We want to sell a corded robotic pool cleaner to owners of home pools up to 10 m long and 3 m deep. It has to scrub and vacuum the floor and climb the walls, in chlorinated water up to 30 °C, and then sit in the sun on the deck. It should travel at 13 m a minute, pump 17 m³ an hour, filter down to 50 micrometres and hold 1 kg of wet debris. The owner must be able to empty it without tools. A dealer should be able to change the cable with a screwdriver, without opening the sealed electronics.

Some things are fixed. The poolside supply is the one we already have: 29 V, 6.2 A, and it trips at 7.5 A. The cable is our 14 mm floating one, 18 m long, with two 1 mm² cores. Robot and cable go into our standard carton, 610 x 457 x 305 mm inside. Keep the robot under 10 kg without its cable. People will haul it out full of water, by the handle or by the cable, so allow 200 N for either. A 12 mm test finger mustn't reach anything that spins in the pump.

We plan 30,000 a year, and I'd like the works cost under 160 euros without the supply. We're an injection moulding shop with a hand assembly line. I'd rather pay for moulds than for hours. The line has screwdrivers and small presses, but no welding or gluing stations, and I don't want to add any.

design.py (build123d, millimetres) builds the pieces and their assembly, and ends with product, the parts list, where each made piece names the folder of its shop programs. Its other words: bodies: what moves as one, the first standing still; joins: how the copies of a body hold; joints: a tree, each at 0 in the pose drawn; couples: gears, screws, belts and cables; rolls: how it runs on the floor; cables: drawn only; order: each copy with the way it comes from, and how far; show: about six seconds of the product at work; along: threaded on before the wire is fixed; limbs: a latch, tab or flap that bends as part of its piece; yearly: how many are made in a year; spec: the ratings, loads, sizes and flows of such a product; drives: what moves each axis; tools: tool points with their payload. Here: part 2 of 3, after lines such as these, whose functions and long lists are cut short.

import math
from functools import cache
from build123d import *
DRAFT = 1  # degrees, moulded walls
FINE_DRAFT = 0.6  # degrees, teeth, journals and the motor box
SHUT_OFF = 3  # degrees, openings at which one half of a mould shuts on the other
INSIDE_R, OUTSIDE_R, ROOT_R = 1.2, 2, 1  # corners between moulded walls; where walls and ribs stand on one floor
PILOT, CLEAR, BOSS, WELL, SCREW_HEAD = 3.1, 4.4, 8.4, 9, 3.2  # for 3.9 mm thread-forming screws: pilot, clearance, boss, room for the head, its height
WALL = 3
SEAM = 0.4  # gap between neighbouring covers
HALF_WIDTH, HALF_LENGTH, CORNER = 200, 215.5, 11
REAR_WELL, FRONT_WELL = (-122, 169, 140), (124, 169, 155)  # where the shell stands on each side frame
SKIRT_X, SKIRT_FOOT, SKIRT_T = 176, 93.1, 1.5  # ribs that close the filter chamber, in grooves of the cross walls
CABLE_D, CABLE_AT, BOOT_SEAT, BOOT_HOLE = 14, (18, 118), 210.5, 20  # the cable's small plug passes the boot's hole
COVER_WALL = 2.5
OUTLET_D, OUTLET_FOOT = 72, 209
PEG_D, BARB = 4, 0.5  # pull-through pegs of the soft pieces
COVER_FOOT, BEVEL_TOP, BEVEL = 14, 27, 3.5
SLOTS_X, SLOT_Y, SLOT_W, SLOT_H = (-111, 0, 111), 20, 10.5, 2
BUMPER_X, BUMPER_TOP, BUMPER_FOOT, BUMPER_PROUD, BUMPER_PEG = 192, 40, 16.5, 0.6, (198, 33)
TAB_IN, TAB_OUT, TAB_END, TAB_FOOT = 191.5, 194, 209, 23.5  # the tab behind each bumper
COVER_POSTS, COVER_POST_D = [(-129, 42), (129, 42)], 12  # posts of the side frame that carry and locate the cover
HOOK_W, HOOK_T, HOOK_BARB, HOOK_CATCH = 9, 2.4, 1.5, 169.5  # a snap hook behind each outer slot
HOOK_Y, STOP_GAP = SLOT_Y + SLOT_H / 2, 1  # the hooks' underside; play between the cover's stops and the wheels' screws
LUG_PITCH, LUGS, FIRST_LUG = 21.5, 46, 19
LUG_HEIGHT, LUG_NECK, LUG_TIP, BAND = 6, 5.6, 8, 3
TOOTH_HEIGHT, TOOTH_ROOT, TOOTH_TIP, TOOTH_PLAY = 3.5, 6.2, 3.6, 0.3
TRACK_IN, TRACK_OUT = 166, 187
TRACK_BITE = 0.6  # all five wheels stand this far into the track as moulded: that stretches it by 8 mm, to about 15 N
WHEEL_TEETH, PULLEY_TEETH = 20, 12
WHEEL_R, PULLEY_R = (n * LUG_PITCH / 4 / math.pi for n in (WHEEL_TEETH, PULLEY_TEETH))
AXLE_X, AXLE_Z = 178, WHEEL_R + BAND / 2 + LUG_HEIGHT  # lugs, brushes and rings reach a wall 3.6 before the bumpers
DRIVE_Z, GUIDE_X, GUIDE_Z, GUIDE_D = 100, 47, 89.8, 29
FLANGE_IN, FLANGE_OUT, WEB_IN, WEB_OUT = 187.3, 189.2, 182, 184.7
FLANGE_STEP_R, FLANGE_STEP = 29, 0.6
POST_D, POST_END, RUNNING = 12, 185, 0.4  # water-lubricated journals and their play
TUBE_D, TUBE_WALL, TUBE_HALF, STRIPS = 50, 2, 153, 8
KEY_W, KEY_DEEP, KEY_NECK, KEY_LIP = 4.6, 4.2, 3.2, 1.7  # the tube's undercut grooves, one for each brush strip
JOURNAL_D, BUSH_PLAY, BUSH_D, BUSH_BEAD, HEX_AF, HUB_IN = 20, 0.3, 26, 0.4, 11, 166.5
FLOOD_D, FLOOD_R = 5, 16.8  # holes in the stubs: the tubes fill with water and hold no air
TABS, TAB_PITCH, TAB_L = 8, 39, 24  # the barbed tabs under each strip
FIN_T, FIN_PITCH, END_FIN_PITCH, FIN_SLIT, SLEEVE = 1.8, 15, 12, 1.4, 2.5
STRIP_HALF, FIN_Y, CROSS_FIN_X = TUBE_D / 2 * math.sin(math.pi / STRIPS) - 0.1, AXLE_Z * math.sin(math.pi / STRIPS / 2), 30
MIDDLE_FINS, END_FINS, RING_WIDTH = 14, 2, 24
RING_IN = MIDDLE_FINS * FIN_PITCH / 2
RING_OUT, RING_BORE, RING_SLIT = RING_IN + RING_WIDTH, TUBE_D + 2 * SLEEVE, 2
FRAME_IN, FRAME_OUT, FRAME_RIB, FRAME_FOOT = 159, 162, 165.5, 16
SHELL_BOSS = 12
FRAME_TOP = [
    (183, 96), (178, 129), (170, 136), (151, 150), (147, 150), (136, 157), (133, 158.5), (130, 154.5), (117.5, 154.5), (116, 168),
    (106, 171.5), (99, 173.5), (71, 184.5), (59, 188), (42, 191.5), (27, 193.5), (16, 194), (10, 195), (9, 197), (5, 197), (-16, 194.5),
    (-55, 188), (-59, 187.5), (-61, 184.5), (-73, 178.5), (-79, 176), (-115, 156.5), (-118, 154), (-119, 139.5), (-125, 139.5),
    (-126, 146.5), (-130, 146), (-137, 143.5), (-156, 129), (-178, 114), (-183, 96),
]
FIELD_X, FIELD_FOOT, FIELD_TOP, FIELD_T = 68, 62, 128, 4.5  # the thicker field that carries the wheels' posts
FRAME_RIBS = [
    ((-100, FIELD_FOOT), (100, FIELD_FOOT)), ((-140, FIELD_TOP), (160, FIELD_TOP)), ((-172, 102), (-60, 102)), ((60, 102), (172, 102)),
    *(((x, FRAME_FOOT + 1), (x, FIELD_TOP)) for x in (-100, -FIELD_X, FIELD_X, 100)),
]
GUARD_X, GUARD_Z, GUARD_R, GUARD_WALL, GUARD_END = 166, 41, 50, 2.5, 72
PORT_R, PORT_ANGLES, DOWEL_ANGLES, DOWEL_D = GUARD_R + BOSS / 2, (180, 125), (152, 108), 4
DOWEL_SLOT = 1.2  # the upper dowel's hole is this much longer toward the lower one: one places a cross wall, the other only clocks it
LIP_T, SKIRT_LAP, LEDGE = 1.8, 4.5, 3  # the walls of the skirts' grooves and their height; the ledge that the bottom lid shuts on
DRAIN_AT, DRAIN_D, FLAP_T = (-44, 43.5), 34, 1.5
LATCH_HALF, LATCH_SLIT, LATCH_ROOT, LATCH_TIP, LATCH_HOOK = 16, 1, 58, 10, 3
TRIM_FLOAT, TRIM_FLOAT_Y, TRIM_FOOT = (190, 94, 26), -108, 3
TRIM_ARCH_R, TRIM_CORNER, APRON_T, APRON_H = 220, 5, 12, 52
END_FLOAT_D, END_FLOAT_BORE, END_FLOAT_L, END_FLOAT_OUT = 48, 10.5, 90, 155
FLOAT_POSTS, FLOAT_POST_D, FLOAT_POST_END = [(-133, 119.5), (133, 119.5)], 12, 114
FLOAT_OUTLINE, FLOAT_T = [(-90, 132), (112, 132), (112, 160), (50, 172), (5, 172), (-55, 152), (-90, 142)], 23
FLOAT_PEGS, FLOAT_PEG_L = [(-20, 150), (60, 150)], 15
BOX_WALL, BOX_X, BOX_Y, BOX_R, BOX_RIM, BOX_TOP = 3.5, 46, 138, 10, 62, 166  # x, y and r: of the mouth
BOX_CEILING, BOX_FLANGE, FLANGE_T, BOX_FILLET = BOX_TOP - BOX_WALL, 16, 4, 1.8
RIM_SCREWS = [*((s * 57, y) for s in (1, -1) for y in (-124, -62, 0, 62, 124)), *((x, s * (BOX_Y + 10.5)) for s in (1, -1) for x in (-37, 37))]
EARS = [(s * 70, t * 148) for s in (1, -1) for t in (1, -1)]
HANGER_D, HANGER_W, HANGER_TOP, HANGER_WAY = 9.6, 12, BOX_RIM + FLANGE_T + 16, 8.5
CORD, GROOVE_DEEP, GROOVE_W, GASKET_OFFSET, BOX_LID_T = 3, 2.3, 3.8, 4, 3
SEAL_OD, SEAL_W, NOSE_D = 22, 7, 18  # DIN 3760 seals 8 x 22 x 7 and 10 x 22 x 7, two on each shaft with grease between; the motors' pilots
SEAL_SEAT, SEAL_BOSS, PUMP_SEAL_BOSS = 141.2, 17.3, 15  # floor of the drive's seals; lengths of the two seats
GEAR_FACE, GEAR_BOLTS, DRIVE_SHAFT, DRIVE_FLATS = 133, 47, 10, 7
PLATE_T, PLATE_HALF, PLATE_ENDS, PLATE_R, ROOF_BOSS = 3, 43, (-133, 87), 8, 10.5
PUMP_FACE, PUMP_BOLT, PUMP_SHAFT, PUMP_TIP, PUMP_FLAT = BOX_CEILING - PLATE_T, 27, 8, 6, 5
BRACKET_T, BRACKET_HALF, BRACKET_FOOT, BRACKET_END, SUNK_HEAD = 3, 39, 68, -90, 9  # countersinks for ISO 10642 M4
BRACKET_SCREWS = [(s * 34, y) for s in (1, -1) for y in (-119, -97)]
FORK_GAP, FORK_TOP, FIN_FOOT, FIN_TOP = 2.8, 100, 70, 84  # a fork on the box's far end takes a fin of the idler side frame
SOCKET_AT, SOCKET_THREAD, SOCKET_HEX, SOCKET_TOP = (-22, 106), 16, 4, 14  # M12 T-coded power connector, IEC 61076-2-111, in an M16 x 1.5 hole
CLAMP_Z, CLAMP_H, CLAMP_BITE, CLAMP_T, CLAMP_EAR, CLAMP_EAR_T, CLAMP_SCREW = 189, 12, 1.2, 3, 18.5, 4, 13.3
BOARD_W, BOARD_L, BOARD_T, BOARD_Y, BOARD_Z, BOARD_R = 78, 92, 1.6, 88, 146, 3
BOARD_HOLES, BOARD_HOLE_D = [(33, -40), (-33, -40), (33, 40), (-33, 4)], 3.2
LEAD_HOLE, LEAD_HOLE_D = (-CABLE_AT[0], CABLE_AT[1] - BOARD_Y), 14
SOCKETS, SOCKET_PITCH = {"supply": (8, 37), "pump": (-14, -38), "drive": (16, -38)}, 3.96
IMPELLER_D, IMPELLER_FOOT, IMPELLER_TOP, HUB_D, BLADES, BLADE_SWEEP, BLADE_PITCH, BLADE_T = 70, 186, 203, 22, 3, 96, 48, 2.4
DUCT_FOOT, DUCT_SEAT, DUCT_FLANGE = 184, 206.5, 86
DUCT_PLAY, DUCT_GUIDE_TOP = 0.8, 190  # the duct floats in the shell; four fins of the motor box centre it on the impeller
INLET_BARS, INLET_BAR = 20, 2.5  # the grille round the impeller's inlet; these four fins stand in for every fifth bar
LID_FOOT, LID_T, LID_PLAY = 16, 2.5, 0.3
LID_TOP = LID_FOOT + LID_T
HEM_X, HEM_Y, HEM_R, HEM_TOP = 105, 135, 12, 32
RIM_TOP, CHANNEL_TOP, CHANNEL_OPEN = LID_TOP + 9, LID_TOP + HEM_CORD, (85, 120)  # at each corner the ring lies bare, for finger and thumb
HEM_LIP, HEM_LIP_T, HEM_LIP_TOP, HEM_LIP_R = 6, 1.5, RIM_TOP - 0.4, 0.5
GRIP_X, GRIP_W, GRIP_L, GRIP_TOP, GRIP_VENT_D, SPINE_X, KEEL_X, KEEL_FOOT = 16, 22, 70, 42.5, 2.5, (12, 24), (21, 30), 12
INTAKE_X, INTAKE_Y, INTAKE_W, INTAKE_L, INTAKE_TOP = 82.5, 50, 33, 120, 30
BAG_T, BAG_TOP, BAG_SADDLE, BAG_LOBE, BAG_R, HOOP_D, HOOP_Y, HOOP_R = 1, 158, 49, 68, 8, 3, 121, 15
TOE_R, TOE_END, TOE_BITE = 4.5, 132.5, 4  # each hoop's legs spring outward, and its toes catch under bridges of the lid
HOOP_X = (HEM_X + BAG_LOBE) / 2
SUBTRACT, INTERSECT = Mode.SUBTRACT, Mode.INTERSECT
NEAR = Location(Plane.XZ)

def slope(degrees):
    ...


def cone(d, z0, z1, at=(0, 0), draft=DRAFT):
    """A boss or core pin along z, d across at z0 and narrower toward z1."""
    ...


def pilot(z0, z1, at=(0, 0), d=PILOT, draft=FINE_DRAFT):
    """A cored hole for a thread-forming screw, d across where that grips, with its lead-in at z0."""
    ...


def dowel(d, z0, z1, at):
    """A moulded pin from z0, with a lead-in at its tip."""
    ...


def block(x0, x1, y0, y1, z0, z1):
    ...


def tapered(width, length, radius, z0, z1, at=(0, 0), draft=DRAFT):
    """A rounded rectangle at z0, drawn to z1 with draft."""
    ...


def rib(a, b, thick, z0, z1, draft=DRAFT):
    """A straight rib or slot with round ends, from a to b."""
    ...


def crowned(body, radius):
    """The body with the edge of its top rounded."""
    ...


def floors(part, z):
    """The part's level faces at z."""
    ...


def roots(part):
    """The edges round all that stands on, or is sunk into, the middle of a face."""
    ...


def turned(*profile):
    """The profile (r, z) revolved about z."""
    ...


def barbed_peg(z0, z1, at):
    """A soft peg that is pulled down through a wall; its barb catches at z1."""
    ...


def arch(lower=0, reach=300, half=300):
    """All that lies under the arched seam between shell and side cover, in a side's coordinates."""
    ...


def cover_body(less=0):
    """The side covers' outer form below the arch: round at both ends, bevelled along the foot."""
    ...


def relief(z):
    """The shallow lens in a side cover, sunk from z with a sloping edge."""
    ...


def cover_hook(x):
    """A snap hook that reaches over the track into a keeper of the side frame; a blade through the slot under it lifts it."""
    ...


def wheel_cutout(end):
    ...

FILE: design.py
def make_side_cover():
    inside, tongue = HALF_WIDTH - COVER_WALL, HALF_WIDTH - 5
    top_edge, rib_foot = (Pos(0, 0, HALF_WIDTH) * Rot(2 * DRAFT, 0, 0) * Pos(0, 0, -HALF_WIDTH) * arch(lower) for lower in (2 * SEAM, 3.4))
    with BuildPart() as cover:
        add(cover_body())
        add(cover_body(COVER_WALL), mode=SUBTRACT)
        add(top_edge, mode=INTERSECT)
        add(block(-300, 300, -10, COVER_FOOT, 150, 210), mode=SUBTRACT)
        add(relief(inside))
        add(relief(HALF_WIDTH), mode=SUBTRACT)
        # a rib under the top edge, and on it the tongue that the shell's rim overlaps
        for under, z0, z1 in ((top_edge, tongue, inside + 0.5), (arch(-4), tongue - 1.8, tongue)):
            add(under.cut(rib_foot) & block(12 - BUMPER_X, BUMPER_X - 12, 30, 130, z0, z1))
        for end in (1, -1):
            corner = (end * (BUMPER_X + 20), BUMPER_TOP - 20)
            add(tapered(45, 45, 3, HALF_WIDTH, TAB_IN, corner, 2) & cover_body(1) & block(-TAB_END, TAB_END, TAB_FOOT, 60, 150, 210))
            add(tapered(40, 40, 1, TAB_OUT, HALF_WIDTH + 1, corner, -2), mode=SUBTRACT)
            add([block(end * TAB_END, end * 230, 0, BUMPER_TOP, 150, 210),
                 cone(PEG_D + 0.1, 190, 196, (end * BUMPER_PEG[0], BUMPER_PEG[1]), 0)], mode=SUBTRACT)
            add(wheel_cutout(end), mode=SUBTRACT)
            # pushed in, the cover's end bears on the middle of the wheel's screw before it can touch flange or track
            axle, stop = (end * AXLE_X, AXLE_Z), WEB_OUT + SCREW_HEAD + STOP_GAP
            add([rib(Vector(axle) - arm, Vector(axle) + arm, 1.6, inside + 0.5, stop) for arm in (Vector(3, 0), Vector(0, 3))])
            add(cover_hook(end * SLOTS_X[2]))
        seat = COVER_POST_D - 2 * (inside - FRAME_OUT) * slope(DRAFT) + 0.2
        add([cone(seat + 3.4, inside + 0.5, inside - 4, p).cut(cone(seat, inside, inside - 4, p, -DRAFT), cone(seat + 1.2, inside - 4, inside - 3, p, 30))
             for p in COVER_POSTS])
        add([block(x - SLOT_W / 2, x + SLOT_W / 2, SLOT_Y - SLOT_H / 2, SLOT_Y + SLOT_H / 2, 190, 205) for x in SLOTS_X], mode=SUBTRACT)
    return cover.part


def make_bumper(end):
    near, foot = BUMPER_X + 0.3, BUMPER_FOOT
    with BuildPart() as bumper:
        with BuildSketch(Plane.XY.offset(TAB_IN)):
            with BuildLine():
                Polyline((end * (HALF_LENGTH + 1), BUMPER_TOP - 7), (end * (HALF_LENGTH + 1), BUMPER_TOP - 0.2),
                         (end * near, BUMPER_TOP - 0.2), (end * near, foot))
                Spline((end * near, foot), (end * TAB_END, foot + 5.5), (end * (HALF_LENGTH + 1), BUMPER_TOP - 7),
                       tangents=((end, 0.15), (end * 0.1, 1)))
            make_face()
        extrude(amount=12, dir=(0, 0, 1))
        add(cover_body(-BUMPER_PROUD), mode=INTERSECT)
        add(block(end * BUMPER_X, end * (TAB_END + 0.2), TAB_FOOT - 0.2, 60, 150, TAB_OUT), mode=SUBTRACT)
        add(barbed_peg(TAB_OUT + 1, TAB_IN, (end * BUMPER_PEG[0], BUMPER_PEG[1])))
    return bumper.part


# ---------------------------------------------------------------- Tracks, wheels and rollers

GUIDE_R = GUIDE_D / 2 + LUG_HEIGHT + BAND / 2
# The track's pitch line wraps these circles in turn; a negative radius bends it backward.
TRACK_WRAPS = [((AXLE_X, AXLE_Z), WHEEL_R), ((GUIDE_X, GUIDE_Z), -GUIDE_R), ((0, DRIVE_Z), PULLEY_R),
               ((-GUIDE_X, GUIDE_Z), -GUIDE_R), ((-AXLE_X, AXLE_Z), WHEEL_R)]


def track_line(out=0):
    """The track's pitch line, or a line that far outside it: a straight and an arc for each wheel, from the ground run on."""
    def heading(a, b):
        return math.atan2(b[0][1] - a[0][1], b[0][0] - a[0][0]) - math.asin((b[1] - a[1]) / math.dist(a[0], b[0]))

    def on(wrap, angle):
        return Vector(wrap[0]) + Vector(math.sin(angle), -math.cos(angle)) * (wrap[1] + out)

    edges = []
    for before, wrap, after in zip(TRACK_WRAPS[-1:] + TRACK_WRAPS[:-1], TRACK_WRAPS, TRACK_WRAPS[1:] + TRACK_WRAPS[:1]):
        comes, goes = heading(before, wrap), heading(wrap, after)
        turn = (goes - comes) % math.copysign(math.tau, wrap[1])
        edges += [Edge.make_line(on(before, comes), on(wrap, comes)),
                  Edge.make_three_point_arc(*(on(wrap, comes + turn * t) for t in (0, 0.5, 1)))]
    return edges


@cache
def track_teeth():
    """Where each inner tooth stands, y outward, and on which straight or arc; every second one has a lug behind it."""
    edges, places = track_line(), []
    pitch = sum(e.length for e in edges) / (2 * LUGS)
    for k in range(2 * LUGS):
        run, i = (FIRST_LUG + k * pitch) % (2 * LUGS * pitch), 0
        while run > edges[i].length:
            run, i = run - edges[i].length, i + 1
        share = run / edges[i].length
        places.append((Location(Plane(edges[i] @ share, x_dir=-(edges[i] % share))), i))
    return places


def groove_angle(wrap):
    """How far the wheel of that wrap is turned for its grooves to take the track's teeth."""
    tooth = next(place.position for place, i in track_teeth() if i == 2 * wrap + 1) - Vector(TRACK_WRAPS[wrap][0])
    return math.degrees(math.atan2(tooth.Y, tooth.X))


def make_track():
    """Plain TPU of 90 Shore A, stretched over fixed wheels."""
    inner, outer = -BAND / 2, BAND / 2
    with BuildPart() as track:
        with BuildSketch(Plane.XY.offset(TRACK_IN)):
            add(Face(Wire(track_line(outer)), [Wire(track_line(inner))]))
            with Locations(*(place for place, _ in track_teeth())):
                Polygon((-TOOTH_ROOT / 2, 0), (-TOOTH_ROOT / 2, inner), (-TOOTH_TIP / 2, inner - TOOTH_HEIGHT),
                        (TOOTH_TIP / 2, inner - TOOTH_HEIGHT), (TOOTH_ROOT / 2, inner), (TOOTH_ROOT / 2, 0), align=None)
            with Locations(*(place for place, _ in track_teeth()[::2])):
                top = outer + LUG_HEIGHT
                half = [(LUG_NECK / 2, 0), (LUG_NECK / 2, outer + 1), (LUG_TIP / 2, top - 1.2), (LUG_TIP / 2 - 1, top)]
                Polygon(*half, *((-x, y) for x, y in half[::-1]), align=None)
        extrude(amount=TRACK_OUT - TRACK_IN, dir=(0, 0, 1))
    return track.part


def rim_inside(pitch_r):
    return pitch_r - BAND / 2 + TRACK_BITE - TOOTH_HEIGHT - TOOTH_PLAY - 2.2


def toothed_rim(pitch_r, teeth):
    """A grooved rim with its outer flange."""
    tip = pitch_r - BAND / 2 + TRACK_BITE
    root = tip - TOOTH_HEIGHT - TOOTH_PLAY
    wide, narrow = TOOTH_ROOT / 2 + TOOTH_PLAY, TOOTH_TIP / 2 + TOOTH_PLAY
    with BuildPart() as rim:
        add(cone(2 * tip + 0.2, FLANGE_IN, HUB_IN, draft=FINE_DRAFT))
        with BuildPart(mode=Mode.PRIVATE) as groove:
            for z, more in ((FLANGE_IN, 0), (HUB_IN, (FLANGE_IN - HUB_IN) * slope(FINE_DRAFT))):
                with BuildSketch(Plane.XY.offset(z)):
                    Polygon((root - more, -narrow - more), (tip + 1, -wide - 0.4 - more), (tip + 1, wide + 0.4 + more),
                            (root - more, narrow + more), align=None)
            loft(ruled=True)
        with PolarLocations(0, teeth):
            add(groove.part, mode=SUBTRACT)
        add(cone(2 * pitch_r + BAND, FLANGE_IN, FLANGE_OUT, draft=0))
        add([cone(2 * rim_inside(pitch_r), HUB_IN, WEB_IN), cone(2 * rim_inside(pitch_r), FLANGE_OUT, WEB_OUT)], mode=SUBTRACT)
    return rim.part


def hexagon(across, z0, z1):
    with BuildPart() as bar:
        with BuildSketch(Plane.XY.offset(z0)):
            RegularPolygon(across / 2, 6, major_radius=False)
        extrude(amount=z1 - z0, taper=FINE_DRAFT)
    return bar.part


def spokes(hub_r, rim_r, count):
    spoke = rib((hub_r, 0), (rim_r, 0), 1.8, WEB_IN + 0.5, HUB_IN + 3)
    return [Rot(0, 0, 360 * k / count) * spoke for k in range(count)]


def make_track_wheel():
    with BuildPart() as wheel:
        add(toothed_rim(WHEEL_R, WHEEL_TEETH))
        add(cone(HEX_AF + 7.5, WEB_IN, HUB_IN))
        fillet([*floors(wheel, WEB_IN).edges(), *floors(wheel, WEB_OUT).edges()], INSIDE_R)
        add(spokes(HEX_AF / 2 + 3, rim_inside(WHEEL_R) + 0.3, 6))
        add([hexagon(HEX_AF + 0.15, HUB_IN, WEB_IN), cone(HEX_AF + 3, HUB_IN, HUB_IN + 1.4, draft=45),
             cone(CLEAR, WEB_IN, WEB_OUT, draft=0), cone(2 * FLANGE_STEP_R, FLANGE_OUT, FLANGE_OUT - FLANGE_STEP)], mode=SUBTRACT)
    return wheel.part


def flatted(d, across, z0, z1, draft=0):
    """A shaft end or bore with one flat, on its +x side; its sizes hold at z1, and draft widens it toward z0."""
    flat = Pos(across - d / 2, 0, z1) * Rot(0, -draft, 0) * block(0, d, -d, d, z0 - z1 - 1, 1)
    return cone(d, z1, z0, draft=-draft).cut(flat)


def two_flats(more, z0, z1, draft=0):
    """The drive shaft's end, or with more its bore."""
    one_flat = flatted(DRIVE_SHAFT + more, (DRIVE_SHAFT + DRIVE_FLATS) / 2 + more, z0, z1, draft)
    return one_flat & Rot(0, 0, 180) * one_flat


def make_drive_pulley():
    with BuildPart() as pulley:
        add(toothed_rim(PULLEY_R, PULLEY_TEETH))
        add([cone(DRIVE_SHAFT + 5.6, WEB_IN, HUB_IN), *spokes(DRIVE_SHAFT / 2 + 2, rim_inside(PULLEY_R) + 0.3, 4)])
        add([two_flats(0.04, HUB_IN, WEB_IN, FINE_DRAFT),
             cone(DRIVE_SHAFT + 1.4, HUB_IN, HUB_IN + 1.5, draft=45), cone(CLEAR, WEB_IN, WEB_OUT, draft=0)], mode=SUBTRACT)
    return pulley.part


def post_bore():
    """The bore of a wheel that runs on a post of the side frame, with the post's draft and a lead-in."""
    lead_in = cone(POST_D + RUNNING + 1, TRACK_IN, TRACK_IN + 1, draft=45)
    return cone(POST_D + RUNNING, TRACK_IN, WEB_OUT + 1, draft=FINE_DRAFT).fuse(lead_in)


def make_idler_pulley():
    with BuildPart() as pulley:
        add(toothed_rim(PULLEY_R, PULLEY_TEETH))
        add([cone(POST_D + 5.6, WEB_IN, TRACK_IN), *spokes(POST_D / 2 + 2, rim_inside(PULLEY_R) + 0.3, 4)])
        add(post_bore(), mode=SUBTRACT)
    return pulley.part


def make_guide_wheel():
    with BuildPart() as wheel:
        add(cone(GUIDE_D + 2 * TRACK_BITE + 0.2, TRACK_OUT, TRACK_IN, draft=FINE_DRAFT))
        chamfer(wheel.faces().sort_by(Axis.Z)[0].edges(), 1)
        add([cone(GUIDE_D - 3.8, TRACK_IN, WEB_IN), cone(GUIDE_D - 3.8, TRACK_OUT, WEB_OUT)], mode=SUBTRACT)
        add(cone(POST_D + 5.6, WEB_IN, TRACK_IN))
        add(post_bore(), mode=SUBTRACT)
    return wheel.part


def make_bush():
    """Polyethylene, which doesn't swell in water. It is pushed in from the chamber until its bead snaps out behind the frame."""
    bore, out, flange, end = (JOURNAL_D + BUSH_PLAY) / 2, BUSH_D / 2, FRAME_IN - 2.5, FRAME_RIB + 1.6
    bead = [(out, FRAME_RIB), (out + BUSH_BEAD, FRAME_RIB + 0.2), (out + BUSH_BEAD, FRAME_RIB + 0.5), (out - 0.3, end)]
    return turned((bore + 0.6, flange), (out + 3, flange), (out + 3, FRAME_IN), (out, FRAME_IN), *bead,
                  (bore + 0.6, end), (bore - (FRAME_RIB - flange) * slope(FINE_DRAFT), FRAME_RIB), (bore, flange + 0.6))


def make_drive_bush():
    """Carries the drive shaft close behind its pulley and shuts the frame's hole, where its bead snaps in.
    Its nose centres the motor box by the seals' seat."""
    bore, out, face, nose = (DRIVE_SHAFT + 0.2) / 2, SEAL_OD / 2, FRAME_IN + FIELD_T, SEAL_SEAT + 2 * SEAL_W + 0.6
    bead = [(out - 0.1, FRAME_IN - 1.4), (out + BUSH_BEAD, FRAME_IN - 0.3), (out + BUSH_BEAD, FRAME_IN - 0.1), (out, FRAME_IN)]
    with BuildPart() as bush:
        add(turned((bore + 0.6, nose), (out - 0.7, nose), (out - 0.1, nose + 0.8), *bead, (out, face), (out + 2, face), (out + 2, face + 1.8),
                   (bore + 0.6, face + 1.8), (bore, face + 1.2), (bore, face), (bore + (face - nose) * slope(FINE_DRAFT), nose + 0.6)))
        with PolarLocations((bore + out) / 2, 10):
            add(cone(2.4, face + 1.8, nose + 2), mode=SUBTRACT)
    return bush.part


def make_roller_stub():
    plug, flange, bore = TUBE_D / 2 - TUBE_WALL + 0.04, TUBE_HALF + 3, JOURNAL_D / 2 - 3
    with BuildPart() as stub:
        add(turned((plug - 0.8, TUBE_HALF - 12), (plug, TUBE_HALF - 7), (plug, TUBE_HALF),
                   (plug - 2.6, TUBE_HALF), (plug - 2.4, TUBE_HALF - 12)))
        with PolarLocations(0, STRIPS):  # slots for the tube's folds
            add(rib((plug - 3, 0), (plug + 5, 0), KEY_W + 2 * TUBE_WALL + 1, TUBE_HALF, TUBE_HALF - 12, -DRAFT), mode=SUBTRACT)
        add(turned((bore, TUBE_HALF), (TUBE_D / 2 + 3, TUBE_HALF), (TUBE_D / 2 + 3, flange), (JOURNAL_D / 2, flange),
                   (JOURNAL_D / 2 - (HUB_IN - flange) * slope(FINE_DRAFT), HUB_IN - 0.6), (JOURNAL_D / 2 - 0.7, HUB_IN),
                   (0, HUB_IN), (0, HUB_IN - 3), (bore - 0.2, HUB_IN - 3)))
        with PolarLocations(FLOOD_R, 4, start_angle=180 / STRIPS):
            add(cone(FLOOD_D, TUBE_HALF, flange, draft=0), mode=SUBTRACT)
        add(hexagon(HEX_AF, HUB_IN, WEB_IN - 0.2))
        add([pilot(WEB_IN - 0.2, HUB_IN + 2), cone(6, HUB_IN - 3, HUB_IN + 2.5)], mode=SUBTRACT)
    return stub.part


def tube_section():
    """The extruded roller tube: its folds are undercut grooves for the brush strips outside and keys for the stubs inside."""
    with BuildSketch() as bore:
        Circle(TUBE_D / 2 - TUBE_WALL)
        with PolarLocations(TUBE_D / 2, STRIPS):
            RectangleRounded(2 * (KEY_DEEP + TUBE_WALL), KEY_W + 2 * TUBE_WALL, 2, mode=SUBTRACT)
        fillet([v for v in bore.vertices() if math.hypot(v.X, v.Y) > TUBE_D / 2 - TUBE_WALL - 0.1], 0.5)
    with BuildSketch() as section:
        Circle(TUBE_D / 2)
        with PolarLocations(TUBE_D / 2, STRIPS):
            Rectangle(2 * KEY_DEEP, KEY_NECK, mode=SUBTRACT)
        with PolarLocations(TUBE_D / 2 - (KEY_LIP + KEY_DEEP) / 2, STRIPS):
            Rectangle(KEY_DEEP - KEY_LIP, KEY_W, mode=SUBTRACT)
        add(bore.sketch, mode=SUBTRACT)
    return section.sketch


def make_roller_tube():
    with BuildPart() as tube:
        extrude(tube_section(), amount=TUBE_HALF, both=True)
    return tube.part


def mirrored(half):
    """An outline from its half on one side of x."""
    return [*half, *((x, -y) for x, y in half[::-1])]


def ring_key(more=0):
    """The section of the barbed keys that hold and drive a climbing ring, grown by more."""
    root, stem = RING_BORE / 2, FIN_T / 2 + more
    return mirrored([(root - 1, -stem), (root + 4 - more, -stem), (root + 4 - more, -stem - 0.7), (root + 4.8, -stem - 0.7), (root + 6.5 + more, -0.6 - more)])


def make_brush_strip():
    """An eighth of a brush: two rows of flaps with their cross fins. Its barbed tabs are pressed into the tube, and it peels off by hand."""
    tube, root, tip, neck = TUBE_D / 2, TUBE_D / 2 + SLEEVE, math.sqrt(AXLE_Z**2 - (FIN_Y + FIN_T / 3) ** 2), KEY_NECK / 2 - 0.1
    middle = [(FIN_PITCH * (k + 0.5) - RING_IN, FIN_PITCH) for k in range(MIDDLE_FINS)]
    ends = [(s * (RING_OUT + END_FIN_PITCH * (k + 0.5)), END_FIN_PITCH) for s in (1, -1) for k in range(END_FINS)]
    flap = [(tube, FIN_Y - FIN_T / 2), (tip, FIN_Y - FIN_T / 3), (tip, FIN_Y + FIN_T / 3), (tube, FIN_Y + FIN_T / 2)]
    cross_fin = [(tube + 0.5, FIN_Y - 4), (tip - 4, FIN_Y - 3), (tip - 4, FIN_Y + 3), (CROSS_FIN_X, FIN_Y + 3.3), (tube + 0.5, STRIP_HALF - 0.2)]
    with BuildPart() as strip:
        with BuildSketch():
            Circle(root)
            Circle(tube, mode=SUBTRACT)
            Rectangle(root, 2 * STRIP_HALF, align=(Align.MIN, Align.CENTER), mode=INTERSECT)
        extrude(amount=TUBE_HALF - 0.3, both=True)
        with BuildSketch(*(Plane.XY.offset(TAB_PITCH * (k - (TABS - 1) / 2)) for k in range(TABS))):
            Polygon(*mirrored([(tube - KEY_DEEP + 0.3, -0.9), (tube - KEY_LIP - 0.5, -KEY_W / 2 + 0.1), (tube - KEY_LIP - 0.05, -KEY_W / 2 + 0.1),
                               (tube - KEY_LIP - 0.05, -neck), (tube + 1, -neck)]), align=None)
        extrude(amount=TAB_L / 2, both=True)
        for z, pitch in middle + ends:
            for outline, thick in ((flap, pitch - FIN_SLIT), (cross_fin, FIN_T)):
                with BuildSketch(Plane.XY.offset(z)):
                    Polygon(*outline, align=None)
                    mirror(about=Plane.XZ)
                extrude(amount=thick / 2, both=True)
        with BuildSketch(*(Plane.XY.offset(s * (RING_IN + RING_OUT) / 2) for s in (1, -1))):
            Polygon(*ring_key(), align=None)
        extrude(amount=RING_WIDTH / 2 - 1, both=True)
    return strip.part


def make_climbing_ring():
    """Slit, so that it opens round the roller, with a slot for each strip's key."""
    bore, half = RING_BORE / 2, RING_WIDTH / 2
    less = half * slope(DRAFT)
    slot = Solid.make_loft([Wire.make_polygon([(*p, z) for p in ring_key(abs(z) * slope(DRAFT))]) for z in (-half, 0, half)], ruled=True)
    slit = [rib((bore - RING_SLIT, 0), (AXLE_Z + RING_SLIT, 0), RING_SLIT, 0, s * half, -DRAFT) for s in (1, -1)]
    with BuildPart() as ring:
        add(turned((bore, 0), (bore + less, -half), (AXLE_Z - less, -half), (AXLE_Z, 0), (AXLE_Z - less, half), (bore + less, half)))
        with PolarLocations(0, STRIPS):
            add(slot, mode=SUBTRACT)
        with PolarLocations(0, 1, start_angle=180 / STRIPS):
            add(slit, mode=SUBTRACT)
    return ring.part


# ---------------------------------------------------------------- Chassis


def ports(end, angles=PORT_ANGLES):
    return [(end * (GUARD_X + PORT_R * math.cos(math.radians(a))), GUARD_Z + PORT_R * math.sin(math.radians(a))) for a in angles]


def cross_wall_section():
    """An extruded guard that closes the filter chamber round a roller: two screw ports, a hole and a slot for dowels,
    a groove for the shell's skirt and a lip over the bag's hem."""
    out, end, groove, top = GUARD_R + GUARD_WALL, math.radians(GUARD_END), SKIRT_T / 2 + 0.12, SKIRT_FOOT + SKIRT_LAP
    with BuildSketch() as section:
        with BuildLine():
            for r in (GUARD_R, out):
                Line((GUARD_X - r, LID_TOP), (GUARD_X - r, GUARD_Z))
                CenterArc((GUARD_X, GUARD_Z), r, GUARD_END, 180 - GUARD_END)
            Line((GUARD_X - out, LID_TOP), (GUARD_X - GUARD_R, LID_TOP))
            Line(*((GUARD_X + r * math.cos(end), GUARD_Z + r * math.sin(end)) for r in (GUARD_R, out)))
        make_face()
        chamfer(section.vertices().sort_by_distance((GUARD_X - out, LID_TOP))[0], ROOT_R)  # leads the bottom lid in
        root = Vector(GUARD_X - out, HEM_LIP_TOP - HEM_LIP_T / 2)
        with Locations(root - Vector((HEM_LIP - HEM_LIP_T) / 2, 0)):
            SlotOverall(HEM_LIP + HEM_LIP_T, HEM_LIP_T)
        fillet(section.vertices().sort_by_distance(root)[:2], HEM_LIP_R)
        for s in (1, -1):
            lip = [(groove, SKIRT_FOOT - 2), (groove + LIP_T, SKIRT_FOOT - 2), (groove + LIP_T, top), (groove + 0.9, top), (groove, top - 1.5)]
            Polygon(*[(SKIRT_X + s * x, y) for x, y in lip][::s], align=None)
        lower, upper = map(Vector, ports(1, DOWEL_ANGLES))
        for places, d in ((ports(1), PILOT), ([lower], DOWEL_D + 0.1)):
            with Locations(*places):
                Circle(BOSS / 2 - 0.3)
                Circle(d / 2, mode=SUBTRACT)
        with Locations(Plane(upper, x_dir=upper - lower)):
            SlotCenterToCenter(DOWEL_SLOT, BOSS - 0.6)
            SlotCenterToCenter(DOWEL_SLOT, DOWEL_D + 0.1, mode=SUBTRACT)
    return section.sketch


def make_cross_wall():
    with BuildPart() as wall:
        extrude(cross_wall_section(), amount=FRAME_IN, both=True)
    return wall.part


def frame_posts(way):
    """Where wheels run on posts: the guide wheels, and on the side away from the motor the idler."""
    return [(-GUIDE_X, GUIDE_Z), (GUIDE_X, GUIDE_Z)] + [(0, DRIVE_Z)] * (way < 0)


def frame_hollows(way):
    """What is cored from the chamber's side."""
    posts = [cone(POST_D - 6.2, FRAME_IN, POST_END - 13, p).fuse(cone(POST_D + 2, FRAME_IN, FRAME_IN + 4.5, p, 45)) for p in frame_posts(way)]
    pockets = [tapered(HOOK_W + 3, 9, 1, FRAME_IN, HOOK_CATCH, (x, HOOK_Y + 1)) for x in SLOTS_X[::2]]
    return [*posts, *pockets, *(cone(COVER_POST_D - 4.6, FRAME_IN, HALF_WIDTH - 2 * COVER_WALL, p) for p in COVER_POSTS)]


def float_post_hollows():
    """What is cored from the track's side."""
    return [cone(FLOAT_POST_D - 4.4, FRAME_OUT, FLOAT_POST_END + 2.5, p, FINE_DRAFT) for p in FLOAT_POSTS]


def latch_hook():
    """The end of the latch's tongue: a flat that carries the lid, and under it the ramp that the lid or a thumb pushes aside."""
    with BuildPart() as hook:
        with BuildSketch(Plane.YZ):
            Polygon((FRAME_FOOT, FRAME_OUT), (LATCH_TIP, FRAME_OUT), (LATCH_TIP, FRAME_IN), (LID_FOOT - 1, FRAME_IN - LATCH_HOOK),
                    (LID_FOOT, FRAME_IN - LATCH_HOOK), (LID_FOOT, FRAME_IN), align=None)
        extrude(amount=LATCH_HALF, both=True)
    return hook.part

def hanger(x, out):
    """A bracket that the motor unit is screwed up against."""
    foot, top, half = BOX_RIM + FLANGE_T, HANGER_TOP, HANGER_W / 2
    with BuildPart() as bracket:
        add([upright(cone(HANGER_D, top, foot), x, out), block(x - half, x + half, top - WALL, top, out, FRAME_IN),
             block(x - 1.2, x + 1.2, foot + 0.5, top, out + 3, FRAME_IN)])
        add(upright(pilot(foot, top - WALL), x, out), mode=SUBTRACT)
        add(Pos(x, top, FRAME_IN - 2) * Rot(-FINE_DRAFT, 0, 0) * block(-8, 8, 0, 2, -20, 0), mode=SUBTRACT)
    return bracket.part


def upright(shape, x, out):
    """A feature along the robot's z, moved into a side frame's coordinates."""
    return Pos(x, 0, out) * Rot(-90, 0, 0) * shape


def make_side_frame(way):
    """way 1: the motor's side; -1: the other."""
    end_r, top = AXLE_Z - FRAME_FOOT, [(way * x, y) for x, y in FRAME_TOP][::way]
    axles, drain = [(-AXLE_X, AXLE_Z), (AXLE_X, AXLE_Z)], DRAIN_AT
    with BuildPart() as frame:
        with BuildSketch(Plane.XY.offset(FRAME_IN)):
            with BuildLine():
                Polyline((AXLE_X + end_r, AXLE_Z), *top, (-AXLE_X - end_r, AXLE_Z))
                CenterArc(axles[0], end_r, 180, 90)
                Line((-AXLE_X, FRAME_FOOT), (AXLE_X, FRAME_FOOT))
                CenterArc(axles[1], end_r, 270, 90)
            make_face()
        extrude(amount=WALL, dir=(0, 0, 1))
        add(block(-FIELD_X, FIELD_X, FIELD_FOOT, FIELD_TOP, FRAME_OUT, FRAME_IN + FIELD_T))
        add([rib((way * a[0], a[1]), (way * b[0], b[1]), 1.8, FRAME_OUT, FRAME_RIB) for a, b in FRAME_RIBS])
        ledge_end = GUARD_X - GUARD_R - GUARD_WALL - 0.1
        add(block(-ledge_end, ledge_end, RIM_TOP, RIM_TOP + 2, FRAME_IN - LEDGE, FRAME_IN)
            .cut(*(block(x - HANGER_WAY, x + HANGER_WAY, FRAME_FOOT, BOX_RIM, out, FRAME_IN) for x, out in EARS if out > 0)).solids())
        for s in (1, -1):  # the foot's rib, and the slit that frees the latch
            slit = s * (LATCH_HALF + LATCH_SLIT / 2)
            add(rib((s * AXLE_X, FRAME_FOOT + 1), (slit + s * 2.5, FRAME_FOOT + 1), 1.8, FRAME_OUT, FRAME_RIB))
            add(rib((slit, 0), (slit, LATCH_ROOT), LATCH_SLIT, FRAME_IN - LEDGE, FRAME_OUT, 0), mode=SUBTRACT)
        add(latch_hook())
        add([*(cone(BUSH_D + 5.6, FRAME_OUT, FRAME_RIB, p) for p in axles),
             *(cone(COVER_POST_D, FRAME_OUT, HALF_WIDTH - COVER_WALL, p) for p in COVER_POSTS)])
        for p in frame_posts(way):
            add([cone(POST_D + 6, FRAME_OUT, FRAME_RIB + 0.2, p), cone(POST_D, FRAME_RIB + 0.2, POST_END, p, FINE_DRAFT)])
            add(pilot(POST_END, POST_END - 14, p), mode=SUBTRACT)
        add([tapered(HOOK_W + 7.4, 13.4, 3, FRAME_OUT, HOOK_CATCH + 2.2, (x, HOOK_Y + 1.7)) for x in SLOTS_X[::2]])  # keepers of the cover's hooks
        add([dowel(DOWEL_D, FRAME_IN, FRAME_IN - 6, p) for end in (1, -1) for p in ports(end, DOWEL_ANGLES)])  # for the cross walls
        if way > 0:
            add([*(cone(PEG_D + 0.4, FRAME_OUT, FRAME_OUT + FLOAT_PEG_L, p) for p in FLOAT_PEGS),
                 *(dowel(FLOAT_POST_D, FRAME_IN, FLOAT_POST_END, p) for p in FLOAT_POSTS)])
            add(float_post_hollows(), mode=SUBTRACT)
        else:
            add(rib((0, FIN_FOOT), (0, FIN_TOP), FORK_GAP + 0.3, FRAME_IN, BOX_Y + BOX_WALL + 1, FINE_DRAFT))
        for x, out, z in (REAR_WELL, FRONT_WELL):  # upright bosses for the shell's screws
            add([upright(cone(BOSS + 0.4, z - SHELL_BOSS, z), way * x, out),
                 block(way * x - 1.2, way * x + 1.2, z - SHELL_BOSS, z - 1.5, FRAME_OUT, out - 2)])
            add(upright(pilot(z, z - SHELL_BOSS), way * x, out), mode=SUBTRACT)
        add([hanger(x, out) for x, out in EARS if out > 0])
        add(frame_hollows(way), mode=SUBTRACT)
        holes = [*((BUSH_D, p) for p in axles), *((CLEAR, p) for p in ports(1) + ports(-1)), (PEG_D + 0.1, drain),
                 *((8, tuple(Vector(drain) + Vector(10, 0).rotate(Axis.Z, 60 * k))) for k in range(6)),
                 *[(SEAL_OD, (0, DRIVE_Z))] * (way > 0)]
        add([*(cone(d, FRAME_IN, FRAME_RIB, p, 0) for d, p in holes),
             *(block(x - HOOK_W / 2 - 0.4, x + HOOK_W / 2 + 0.4, HOOK_Y, HOOK_Y + HOOK_T + HOOK_BARB + 0.5, HOOK_CATCH, HOOK_CATCH + 3)
               for x in SLOTS_X[::2])], mode=SUBTRACT)
    return frame.part


def make_float():
    """Closed-cell foam on two pegs; the shell shuts it in."""
    with BuildPart() as foam:
        with BuildSketch(Plane.XY.offset(FRAME_OUT)) as outline:
            Polygon(*FLOAT_OUTLINE, align=None)
            fillet(outline.vertices(), 5)
        extrude(amount=FLOAT_T, taper=2)
        add([cone(PEG_D - 0.4, FRAME_OUT + FLOAT_T, FRAME_OUT, p, 0.5) for p in FLOAT_PEGS], mode=SUBTRACT)
    return foam.part


def make_trim_float():
    """Closed-cell foam on the bosses of the motor box's roof, arched under the shell, which shuts it in.
    Its feet let the water pass over the roof, and its apron hangs between the box's end and the drive side frame."""
    (wide, long, high), bosses = TRIM_FLOAT, [(x, y - TRIM_FLOAT_Y) for x, y in BRACKET_SCREWS]
    with BuildPart() as foam:
        add(tapered(wide, long, TRIM_CORNER, 0, high + 1, draft=2))
        with Locations((0, 0, high - TRIM_ARCH_R)):
            Cylinder(TRIM_ARCH_R, long + 2, rotation=(90, 0, 0), mode=INTERSECT)
        add([tapered(wide, APRON_T, TRIM_CORNER, 0, -APRON_H, (0, (APRON_T - long) / 2)),
             *(cone(BOSS + 10, 0, -TRIM_FOOT, p, 5) for p in bosses)])
        add([cone(BOSS - 0.4, high, -TRIM_FOOT, p, 0.5) for p in bosses], mode=SUBTRACT)
    return foam.part


def make_end_float():
    """A rod of closed-cell foam over each cross wall, pushed on a post of the drive side frame."""
    with BuildPart() as rod:
        with BuildSketch(Plane.XY.offset(END_FLOAT_OUT)):
            Circle(END_FLOAT_D / 2)
            Circle(END_FLOAT_BORE / 2, mode=SUBTRACT)
        extrude(amount=-END_FLOAT_L)
    return rod.part


def make_drain_flap():
    """An umbrella valve, buttoned into the side frame: suction shuts it, and the water in the lifted robot opens it."""
    with BuildPart() as flap:
        add(cone(DRAIN_D, 0, FLAP_T))
        add(barbed_peg(FLAP_T, -WALL, (0, 0)))
    return flap.part


# ---------------------------------------------------------------- Motor unit


def box_ring(more, z0, z1, draft=FINE_DRAFT):
    """The outline of the motor box's mouth, grown by more."""
    return tapered(2 * (BOX_X + more), 2 * (BOX_Y + more), BOX_R + more, z0, z1, draft=draft)


def along_drive(shape):
    """A feature along z, laid on the drive's axis with z toward the driven track."""
    return Pos(0, 0, DRIVE_Z) * NEAR * shape


def corners(half):
    return [(s * half, t * half) for s in (1, -1) for t in (1, -1)]


def board_posts():
    return [(-x, BOARD_Y + y) for x, y in BOARD_HOLES]


def clamp_posts():
    return [(CABLE_AT[0] + s * CLAMP_EAR, CABLE_AT[1]) for s in (1, -1)]


def roof_screws():
    return corners(PUMP_BOLT) + BRACKET_SCREWS


PUMP_END = IMPELLER_TOP - 2.5 - PUMP_FACE


@cache
def box_room():
    with BuildPart() as room:
        add(crowned(box_ring(0, BOX_RIM, BOX_CEILING), BOX_FILLET))
        add([cone(7, BOX_CEILING, BOARD_Z, p) for p in board_posts()], mode=SUBTRACT)
        add([*(pilot(BOX_CEILING, BOX_TOP + ROOF_BOSS - 2.7, p) for p in roof_screws()),
             *(pilot(BOARD_Z, BOX_CEILING, p, 2.3) for p in board_posts())])
    return room.part


def duct_guides():
    """Four fins on the roof, with a lead-in, that take the duct's foot between them."""
    r = OUTLET_D / 2 + 2.75
    with BuildPart() as fins:
        with PolarLocations(0, 4, start_angle=45):
            add(rib((r - 1, 0), (r + 7, 0), 3, BOX_TOP, DUCT_GUIDE_TOP))
        add([cone(2 * r, DUCT_FOOT, BOX_TOP + ROOF_BOSS), cone(2 * r, DUCT_FOOT, DUCT_GUIDE_TOP, draft=-DRAFT),
             cone(2 * r, DUCT_GUIDE_TOP - 3, DUCT_GUIDE_TOP, draft=-30)], mode=SUBTRACT)
    return fins.part


def inlet_grille():
    """Bars on the roof, up to just under the duct, that keep a finger off the impeller when the bottom lid is off."""
    r = OUTLET_D / 2 + 2
    bar = rib((r, 0), (r + 3, 0), INLET_BAR, BOX_TOP, DUCT_FOOT - 1)
    return [Rot(0, 0, 45 + 360 * k / INLET_BARS) * bar for k in range(INLET_BARS) if k % (INLET_BARS // 4)]


def make_motor_box():
    """No screw passes through it: it is open only at the lid, the two shafts and the socket."""
    flange_top, end_wall = BOX_RIM + FLANGE_T, BOX_Y + BOX_WALL
    with BuildPart() as box:
        add([crowned(box_ring(BOX_WALL, BOX_RIM, BOX_TOP), BOX_FILLET + BOX_WALL), box_ring(BOX_FLANGE, BOX_RIM, flange_top, 2)])
        add([cone(SEAL_OD + 7, BOX_TOP, BOX_TOP + PUMP_SEAL_BOSS), along_drive(cone(SEAL_OD + 7, BOX_Y + 1, SEAL_SEAT + SEAL_BOSS))])
        fillet(roots(box), BOX_FILLET)
        add([tapered(38, 18, 5, BOX_RIM, flange_top, (x - math.copysign(12, x), y - math.copysign(1, y)), 2) for x, y in EARS])
        add([cone(BOSS, flange_top, flange_top + 8, p) for p in RIM_SCREWS])
        add([rib((s * (BOX_X + 2), y), (s * (BOX_X + 7), y), 3.4, flange_top, BOX_TOP - 25, FINE_DRAFT)
             for s in (1, -1) for y in (-93, -31, 31, 93)])
        add([rib((x, end_wall - 1), (x, end_wall + 6), 3, flange_top, FORK_TOP, FINE_DRAFT) for x in (FORK_GAP / 2 + 1.5, -FORK_GAP / 2 - 1.5)])
        add([*(cone(BOSS + 0.4, BOX_TOP, BOX_TOP + ROOF_BOSS, p) for p in roof_screws()), duct_guides(), *inlet_grille(),
             *(cone(BOSS + 0.6, BOX_TOP, CLAMP_Z, p) for p in clamp_posts())])
        add(box_room(), mode=SUBTRACT)
        for place, seat, deep in ((lambda shape: shape, BOX_TOP, PUMP_SEAL_BOSS), (along_drive, SEAL_SEAT, SEAL_BOSS)):
            add([place(cone(SEAL_OD, seat, seat + deep, draft=0)), place(cone(SEAL_OD + 0.8, seat + deep, seat + deep - 1, draft=22)),
                 place(cone(NOSE_D, seat - 5, seat, draft=0))], mode=SUBTRACT)
        add([cone(SOCKET_THREAD + 0.1, BOX_CEILING, BOX_TOP, SOCKET_AT, 0), *(pilot(CLAMP_Z, BOX_TOP + 1, p) for p in clamp_posts()),
             *(pilot(BOX_RIM, flange_top + 8, p) for p in RIM_SCREWS), *(cone(CLEAR, BOX_RIM, flange_top, p, 0) for p in EARS)], mode=SUBTRACT)
    return box.part


def plate_holes():
    return [(NOSE_D + 1, (0, 0)), *((CLEAR, p) for p in roof_screws()), *((8, p) for p in board_posts() if p[1] < PLATE_ENDS[1])]


def make_heat_plate():
    with BuildPart() as plate:
        with BuildSketch():
            with Locations((0, sum(PLATE_ENDS) / 2)):
                RectangleRounded(2 * PLATE_HALF, PLATE_ENDS[1] - PLATE_ENDS[0], PLATE_R)
            for d, at in plate_holes():
                with Locations(at):
                    Circle(d / 2, mode=SUBTRACT)
        extrude(amount=PLATE_T)
    return plate.part


def bracket_outline():
    """The section (y, z) of the extruded angle."""
    out, under = -GEAR_FACE - BRACKET_T, PUMP_FACE - BRACKET_T
    return [(out, BRACKET_FOOT), (-GEAR_FACE, BRACKET_FOOT), (-GEAR_FACE, under - 2), (2 - GEAR_FACE, under),
            (BRACKET_END, under), (BRACKET_END, PUMP_FACE), (out, PUMP_FACE)]


def make_motor_bracket():
    """It is screwed to the gear motor on the bench, and then up against the heat plate."""
    with BuildPart() as bracket:
        with BuildSketch(Plane.YZ):
            Polygon(*bracket_outline(), align=None)
        extrude(amount=BRACKET_HALF, both=True)
        with Locations(along_drive(Pos(0, 0, GEAR_FACE + BRACKET_T))):
            Hole(NOSE_D / 2, BRACKET_T)
            with Locations(*corners(GEAR_BOLTS / 2)):
                CounterSinkHole(CLEAR / 2, SUNK_HEAD / 2, BRACKET_T, 90)
        with Locations(*((x, y, PUMP_FACE) for x, y in BRACKET_SCREWS)):
            Hole(CLEAR / 2, BRACKET_T)
    return bracket.part


BOX_LID_FLOOR = BOX_RIM - GROOVE_DEEP
BOX_LID_FOOT = BOX_LID_FLOOR - BOX_LID_T


def make_box_lid():
    inner, outer = GASKET_OFFSET - GROOVE_W / 2, GASKET_OFFSET + GROOVE_W / 2
    with BuildPart() as lid:
        add(box_ring(BOX_FLANGE, BOX_LID_FOOT, BOX_RIM, 2))
        add(box_ring(BOX_FLANGE - 2.2, BOX_RIM, BOX_LID_FLOOR, 0), mode=SUBTRACT)
        add([box_ring(outer + 2, BOX_LID_FLOOR, BOX_RIM, 0), *(cone(BOSS + 0.6, BOX_LID_FLOOR, BOX_RIM, p, 0) for p in RIM_SCREWS)])
        add(box_ring(outer, BOX_LID_FLOOR, BOX_RIM, 0), mode=SUBTRACT)
        add([box_ring(inner, BOX_LID_FLOOR, BOX_RIM, 0), box_ring(-0.2, BOX_RIM, BOX_RIM + 3, 8)])  # the groove's inner wall and the spigot
        add(box_ring(-2, BOX_LID_FLOOR, BOX_RIM + 3, -DRAFT), mode=SUBTRACT)
        add([rib((1.4 - BOX_X, y), (BOX_X - 1.4, y), 2, BOX_LID_FLOOR, BOX_RIM + 6) for y in (-105, -70, -35, 35, 70, 105)])
        add([cone(CLEAR, BOX_LID_FOOT, BOX_RIM, p, 0) for p in RIM_SCREWS], mode=SUBTRACT)
    return lid.part


def cord_ring(half_x, half_y, radius, d):
    """An O-ring, laid round a rectangle."""
    with BuildSketch() as groove:
        RectangleRounded(2 * half_x, 2 * half_y, radius)
    path = groove.wire()
    with BuildPart() as ring:
        with BuildSketch(Plane(path @ 0, z_dir=path % 0)):
            Circle(d / 2)
        sweep(path=path)
    return ring.part


def make_box_gasket():
    return cord_ring(BOX_X + GASKET_OFFSET, BOX_Y + GASKET_OFFSET, BOX_R + GASKET_OFFSET, CORD)


def make_gear_motor():
    """24 V gear motor with a square flange: its face lies on z = 0, its body below."""
    nose = SEAL_SEAT - GEAR_FACE - 0.7
    with BuildPart() as motor:
        with BuildSketch():
            RectangleRounded(60, 60, 6)
        extrude(amount=-8)
        add(turned((0, 0), (NOSE_D / 2 - 0.05, 0), (NOSE_D / 2 - 0.05, nose - 0.5), (NOSE_D / 2 - 0.55, nose), (0, nose)))
        add(turned((0, -8), (26, -8), (26, -26), (28, -26), (28, -66), (29, -66), (29, -86), (27, -86), (27, -96), (25, -98), (0, -98)))
        add([cone(DRIVE_SHAFT + 0.1, -20, nose, draft=0), *(cone(4, 0, -8, p, 0) for p in corners(GEAR_BOLTS / 2))], mode=SUBTRACT)
    return motor.part


def make_drive_shaft():
    """A cone of 20 degrees at the tip, and ramps where the flats run out, lead the seals' lips on."""
    shoulder, end, r, flat = HUB_IN - GEAR_FACE, WEB_IN - GEAR_FACE, DRIVE_SHAFT / 2, DRIVE_FLATS / 2
    with BuildPart() as shaft:
        add(turned((0, -20), (r, -20), (r, end - 2.5), (r - 2.5 * slope(20), end), (0, end)))
        with BuildSketch(Plane.XZ):
            Polygon((flat, end), (flat, shoulder), (r + 0.1, shoulder - (r + 0.1 - flat) / slope(30)), (r + 0.1, end), align=None)
            mirror(about=Plane.YZ)
        extrude(amount=r, both=True, mode=SUBTRACT)
        add(cone(4, end, end - 12, draft=0), mode=SUBTRACT)
    return shaft.part


def make_pump_motor():
    """24 V brushed motor with four ears: its face lies on z = 0, the can and the brush holders below."""
    nose = BOX_TOP - PUMP_FACE - 0.5
    with BuildPart() as motor:
        with BuildSketch():
            Circle(33)
            for angle in (45, -45):
                SlotCenterToCenter(2 * math.hypot(PUMP_BOLT, PUMP_BOLT), 10, angle)
            with Locations(*corners(PUMP_BOLT)):
                Circle(CLEAR / 2, mode=SUBTRACT)
        extrude(amount=-6)
        add(turned((0, 0), (NOSE_D / 2 - 0.05, 0), (NOSE_D / 2 - 0.05, nose - 0.5), (NOSE_D / 2 - 0.55, nose), (0, nose)))
        add(turned((0, -6), (31.5, -6), (31.5, -78), (29.5, -80), (13, -80), (12, -85), (0, -85)))
        with BuildSketch(Plane.XY.offset(-83)):
            with PolarLocations(29, 2, start_angle=15):
                Rectangle(24, 10)
        extrude(amount=11)
        add(cone(PUMP_SHAFT + 0.1, -20, nose, draft=0), mode=SUBTRACT)
    return motor.part


def make_pump_shaft():
    """A cone of 15 degrees leads the seals' lips from the tip onto their track."""
    shoulder, end = IMPELLER_FOOT - PUMP_FACE, PUMP_END
    with BuildPart() as shaft:
        ramp = (PUMP_SHAFT - PUMP_TIP) / 2 / slope(15)
        add([turned((0, -20), (PUMP_SHAFT / 2, -20), (PUMP_SHAFT / 2, shoulder - ramp), (PUMP_TIP / 2, shoulder), (0, shoulder)),
             flatted(PUMP_TIP, PUMP_FLAT, shoulder, end)])
        chamfer(shaft.faces().sort_by(Axis.Z)[-1].edges(), 0.3)
        add(cone(3, end, end - 10, draft=0), mode=SUBTRACT)
    return shaft.part


def blade(root, tip, under, over, sweep_angle=BLADE_SWEEP):
    """A helicoid from root to tip, reaching that far under and over the blade's middle."""
    middle, stations = (IMPELLER_FOOT + IMPELLER_TOP) / 2, []
    for k in range(7):
        angle = sweep_angle * (0.5 - k / 6)
        z = middle - BLADE_PITCH * angle / 360
        outline = [(root, 0, z - under), (tip, 0, z - under), (tip, 0, z + over), (root, 0, z + over)]
        stations.append(Rot(0, 0, angle) * Wire.make_polygon(outline))
    return Solid.make_loft(stations)


def impeller_hollow():
    ring = cone(HUB_D - 5, IMPELLER_FOOT, IMPELLER_TOP - 2.5).cut(cone(PUMP_TIP + 5, IMPELLER_FOOT, IMPELLER_TOP, draft=-DRAFT))
    return ring.fuse(flatted(PUMP_TIP + 0.04, PUMP_FLAT + 0.04, IMPELLER_FOOT, IMPELLER_TOP - 2.5, FINE_DRAFT),
                     cone(PUMP_TIP + 0.8, IMPELLER_FOOT, IMPELLER_FOOT + 1.3, draft=45))


def make_impeller():
    """Left-handed: turning anticlockwise, seen from above, it lifts about 17 m3 an hour at 2800 rpm, and its drag tightens its screw."""
    with BuildPart() as impeller:
        add(cone(HUB_D, IMPELLER_FOOT, IMPELLER_TOP, draft=FINE_DRAFT))
        chamfer(impeller.faces().sort_by(Axis.Z)[-1].edges(), 1)
        # under each blade the hub's draft runs the other way
        under = cone(HUB_D + 0.2, IMPELLER_FOOT, IMPELLER_TOP, draft=-DRAFT) & blade(HUB_D / 2 - 1.5, HUB_D / 2 + 2, 20, 0)
        with PolarLocations(0, BLADES):
            add([blade(HUB_D / 2 - 1.5, IMPELLER_D / 2, BLADE_T / 2, BLADE_T / 2), under])
        add([impeller_hollow(), cone(3.4, IMPELLER_TOP - 3, IMPELLER_TOP, draft=0)], mode=SUBTRACT)
    return impeller.part


def make_duct():
    r = OUTLET_D / 2
    return turned((r, OUTLET_FOOT), (DUCT_FLANGE / 2, OUTLET_FOOT), (DUCT_FLANGE / 2, DUCT_SEAT), (r + 3, DUCT_SEAT),
                  (r + 2.65, DUCT_FOOT), (r + 1.6, DUCT_FOOT), (r + 0.3, DUCT_FOOT + 3))


def make_board():
    with BuildPart() as board:
        with BuildSketch():
            RectangleRounded(BOARD_W, BOARD_L, BOARD_R)
            with Locations(*BOARD_HOLES):
                Circle(BOARD_HOLE_D / 2, mode=SUBTRACT)
            with Locations(LEAD_HOLE):
                Circle(LEAD_HOLE_D / 2, mode=SUBTRACT)
            with Locations(*SOCKETS.values()), GridLocations(SOCKET_PITCH, 0, 2, 1):
                Circle(0.85, mode=SUBTRACT)
        extrude(amount=BOARD_T)
    return board.part


def make_board_socket():
    """JST VH header, two poles at 3.96 mm, with its locking wall."""
    with BuildPart() as socket:
        add([block(-3.9, 3.9, -3.7, 4.8, 0, 3.2), block(-2.9, 2.9, -3.7, -2.2, 3.2, 9.4)])
        add([block(x - 0.57, x + 0.57, -0.57, 0.57, -3.7, 10.9) for x in (-SOCKET_PITCH / 2, SOCKET_PITCH / 2)])
    return socket.part


def make_lead_plug():
    """JST VH housing on a lead."""
    with BuildPart() as plug:
        add([block(-3.9, 3.9, -2.15, 4.8, 3.2, 16.5), block(-2, 2, -5, -2.15, 9.45, 12), block(-2, 2, -5, -3.75, 6, 9.45)])
        add([block(x - 0.55, x + 0.55, -0.55, 0.55, 3.2, 11.5) for x in (-SOCKET_PITCH / 2, SOCKET_PITCH / 2)], mode=SUBTRACT)
    return plug.part


def make_desiccant():
    with BuildPart() as sachet:
        Box(55, 30, 8, align=(Align.CENTER, Align.CENTER, Align.MIN))
        fillet(sachet.edges(), 3)
    return sachet.part


# ---------------------------------------------------------------- Bottom lid and filter

INTAKES = (Pos(INTAKE_X, -INTAKE_Y, 0), Rot(0, 0, 180) * Pos(INTAKE_X, -INTAKE_Y, 0))


def hem_ring(more, z0, z1, draft=DRAFT):
    """The outline of the bag's mouth, grown by more."""
    return tapered(2 * (HEM_X + more), 2 * (HEM_Y + more), HEM_R + more, z0, z1, draft=draft)


def at_hoop_ends(shape):
    """A feature at the +y end of a hoop on x = 0, at all four ends."""
    return [Pos(x, 0, 0) * Rot(0, 0, turn) * shape for x in (HOOP_X, -HOOP_X) for turn in (0, 180)]


def hoop_socket():
    """A slot that holds a hoop's leg upright, with a bridge over its toe."""
    bridge, start, end = TOE_END - TOE_BITE, HOOP_Y - TOE_BITE - 3, HEM_Y - 0.3
    with BuildPart() as socket:
        add(tapered(HOOP_D + 4.6, end - start + 2, 1, LID_TOP, HEM_TOP, (0, (start - 2 + end) / 2)))
        add(tapered(HOOP_D + 0.2, bridge - start, 0.5, LID_TOP, HEM_TOP, (0, (start + bridge) / 2), -FINE_DRAFT), mode=SUBTRACT)
        add(tapered(HOOP_D + 0.2, TOE_BITE + 2, 0.5, LID_TOP + HOOP_D + 2.7, HEM_TOP, (0, TOE_END - TOE_BITE / 2 - 0.5), -2), mode=SUBTRACT)
    return socket.part


def toe_windows():
    """What is cored from below, under the bridges."""
    return at_hoop_ends(tapered(HOOP_D + 0.3, TOE_BITE + 1.2, 0.2, LID_TOP + HOOP_D + 0.2, LID_FOOT, (0, TOE_END - TOE_BITE / 2), -SHUT_OFF))


def intake_hollows():
    return [place * crowned(tapered(INTAKE_W - 2 * LID_T, INTAKE_L - 2 * LID_T, 3, LID_FOOT, INTAKE_TOP - LID_T), INSIDE_R) for place in INTAKES]


def grip_hollows():
    """Two pockets for finger and thumb: one hand pulls here while the other presses the latches, one after the other."""
    return [crowned(tapered(GRIP_W, GRIP_L, 5, LID_FOOT, GRIP_TOP - LID_T, (x, 0)), INSIDE_R) for x in (GRIP_X, -GRIP_X)]


def lid_spine():
    """Deep ribs from latch to latch, under the bag's saddle."""
    with BuildPart() as spine:
        add([rib((s * x, 1 - HEM_Y), (s * x, HEM_Y - 1), 2, LID_TOP, GRIP_TOP, FINE_DRAFT) for x in SPINE_X for s in (1, -1)])
        with BuildSketch(Plane.YZ):
            Polygon((HEM_Y - 40, GRIP_TOP), (HEM_Y, HEM_TOP - 2), (HEM_Y + 1, HEM_TOP - 2), (HEM_Y + 1, GRIP_TOP), align=None)
            mirror(about=Plane.YZ)
        extrude(amount=HEM_X, both=True, mode=SUBTRACT)
    return spine.part
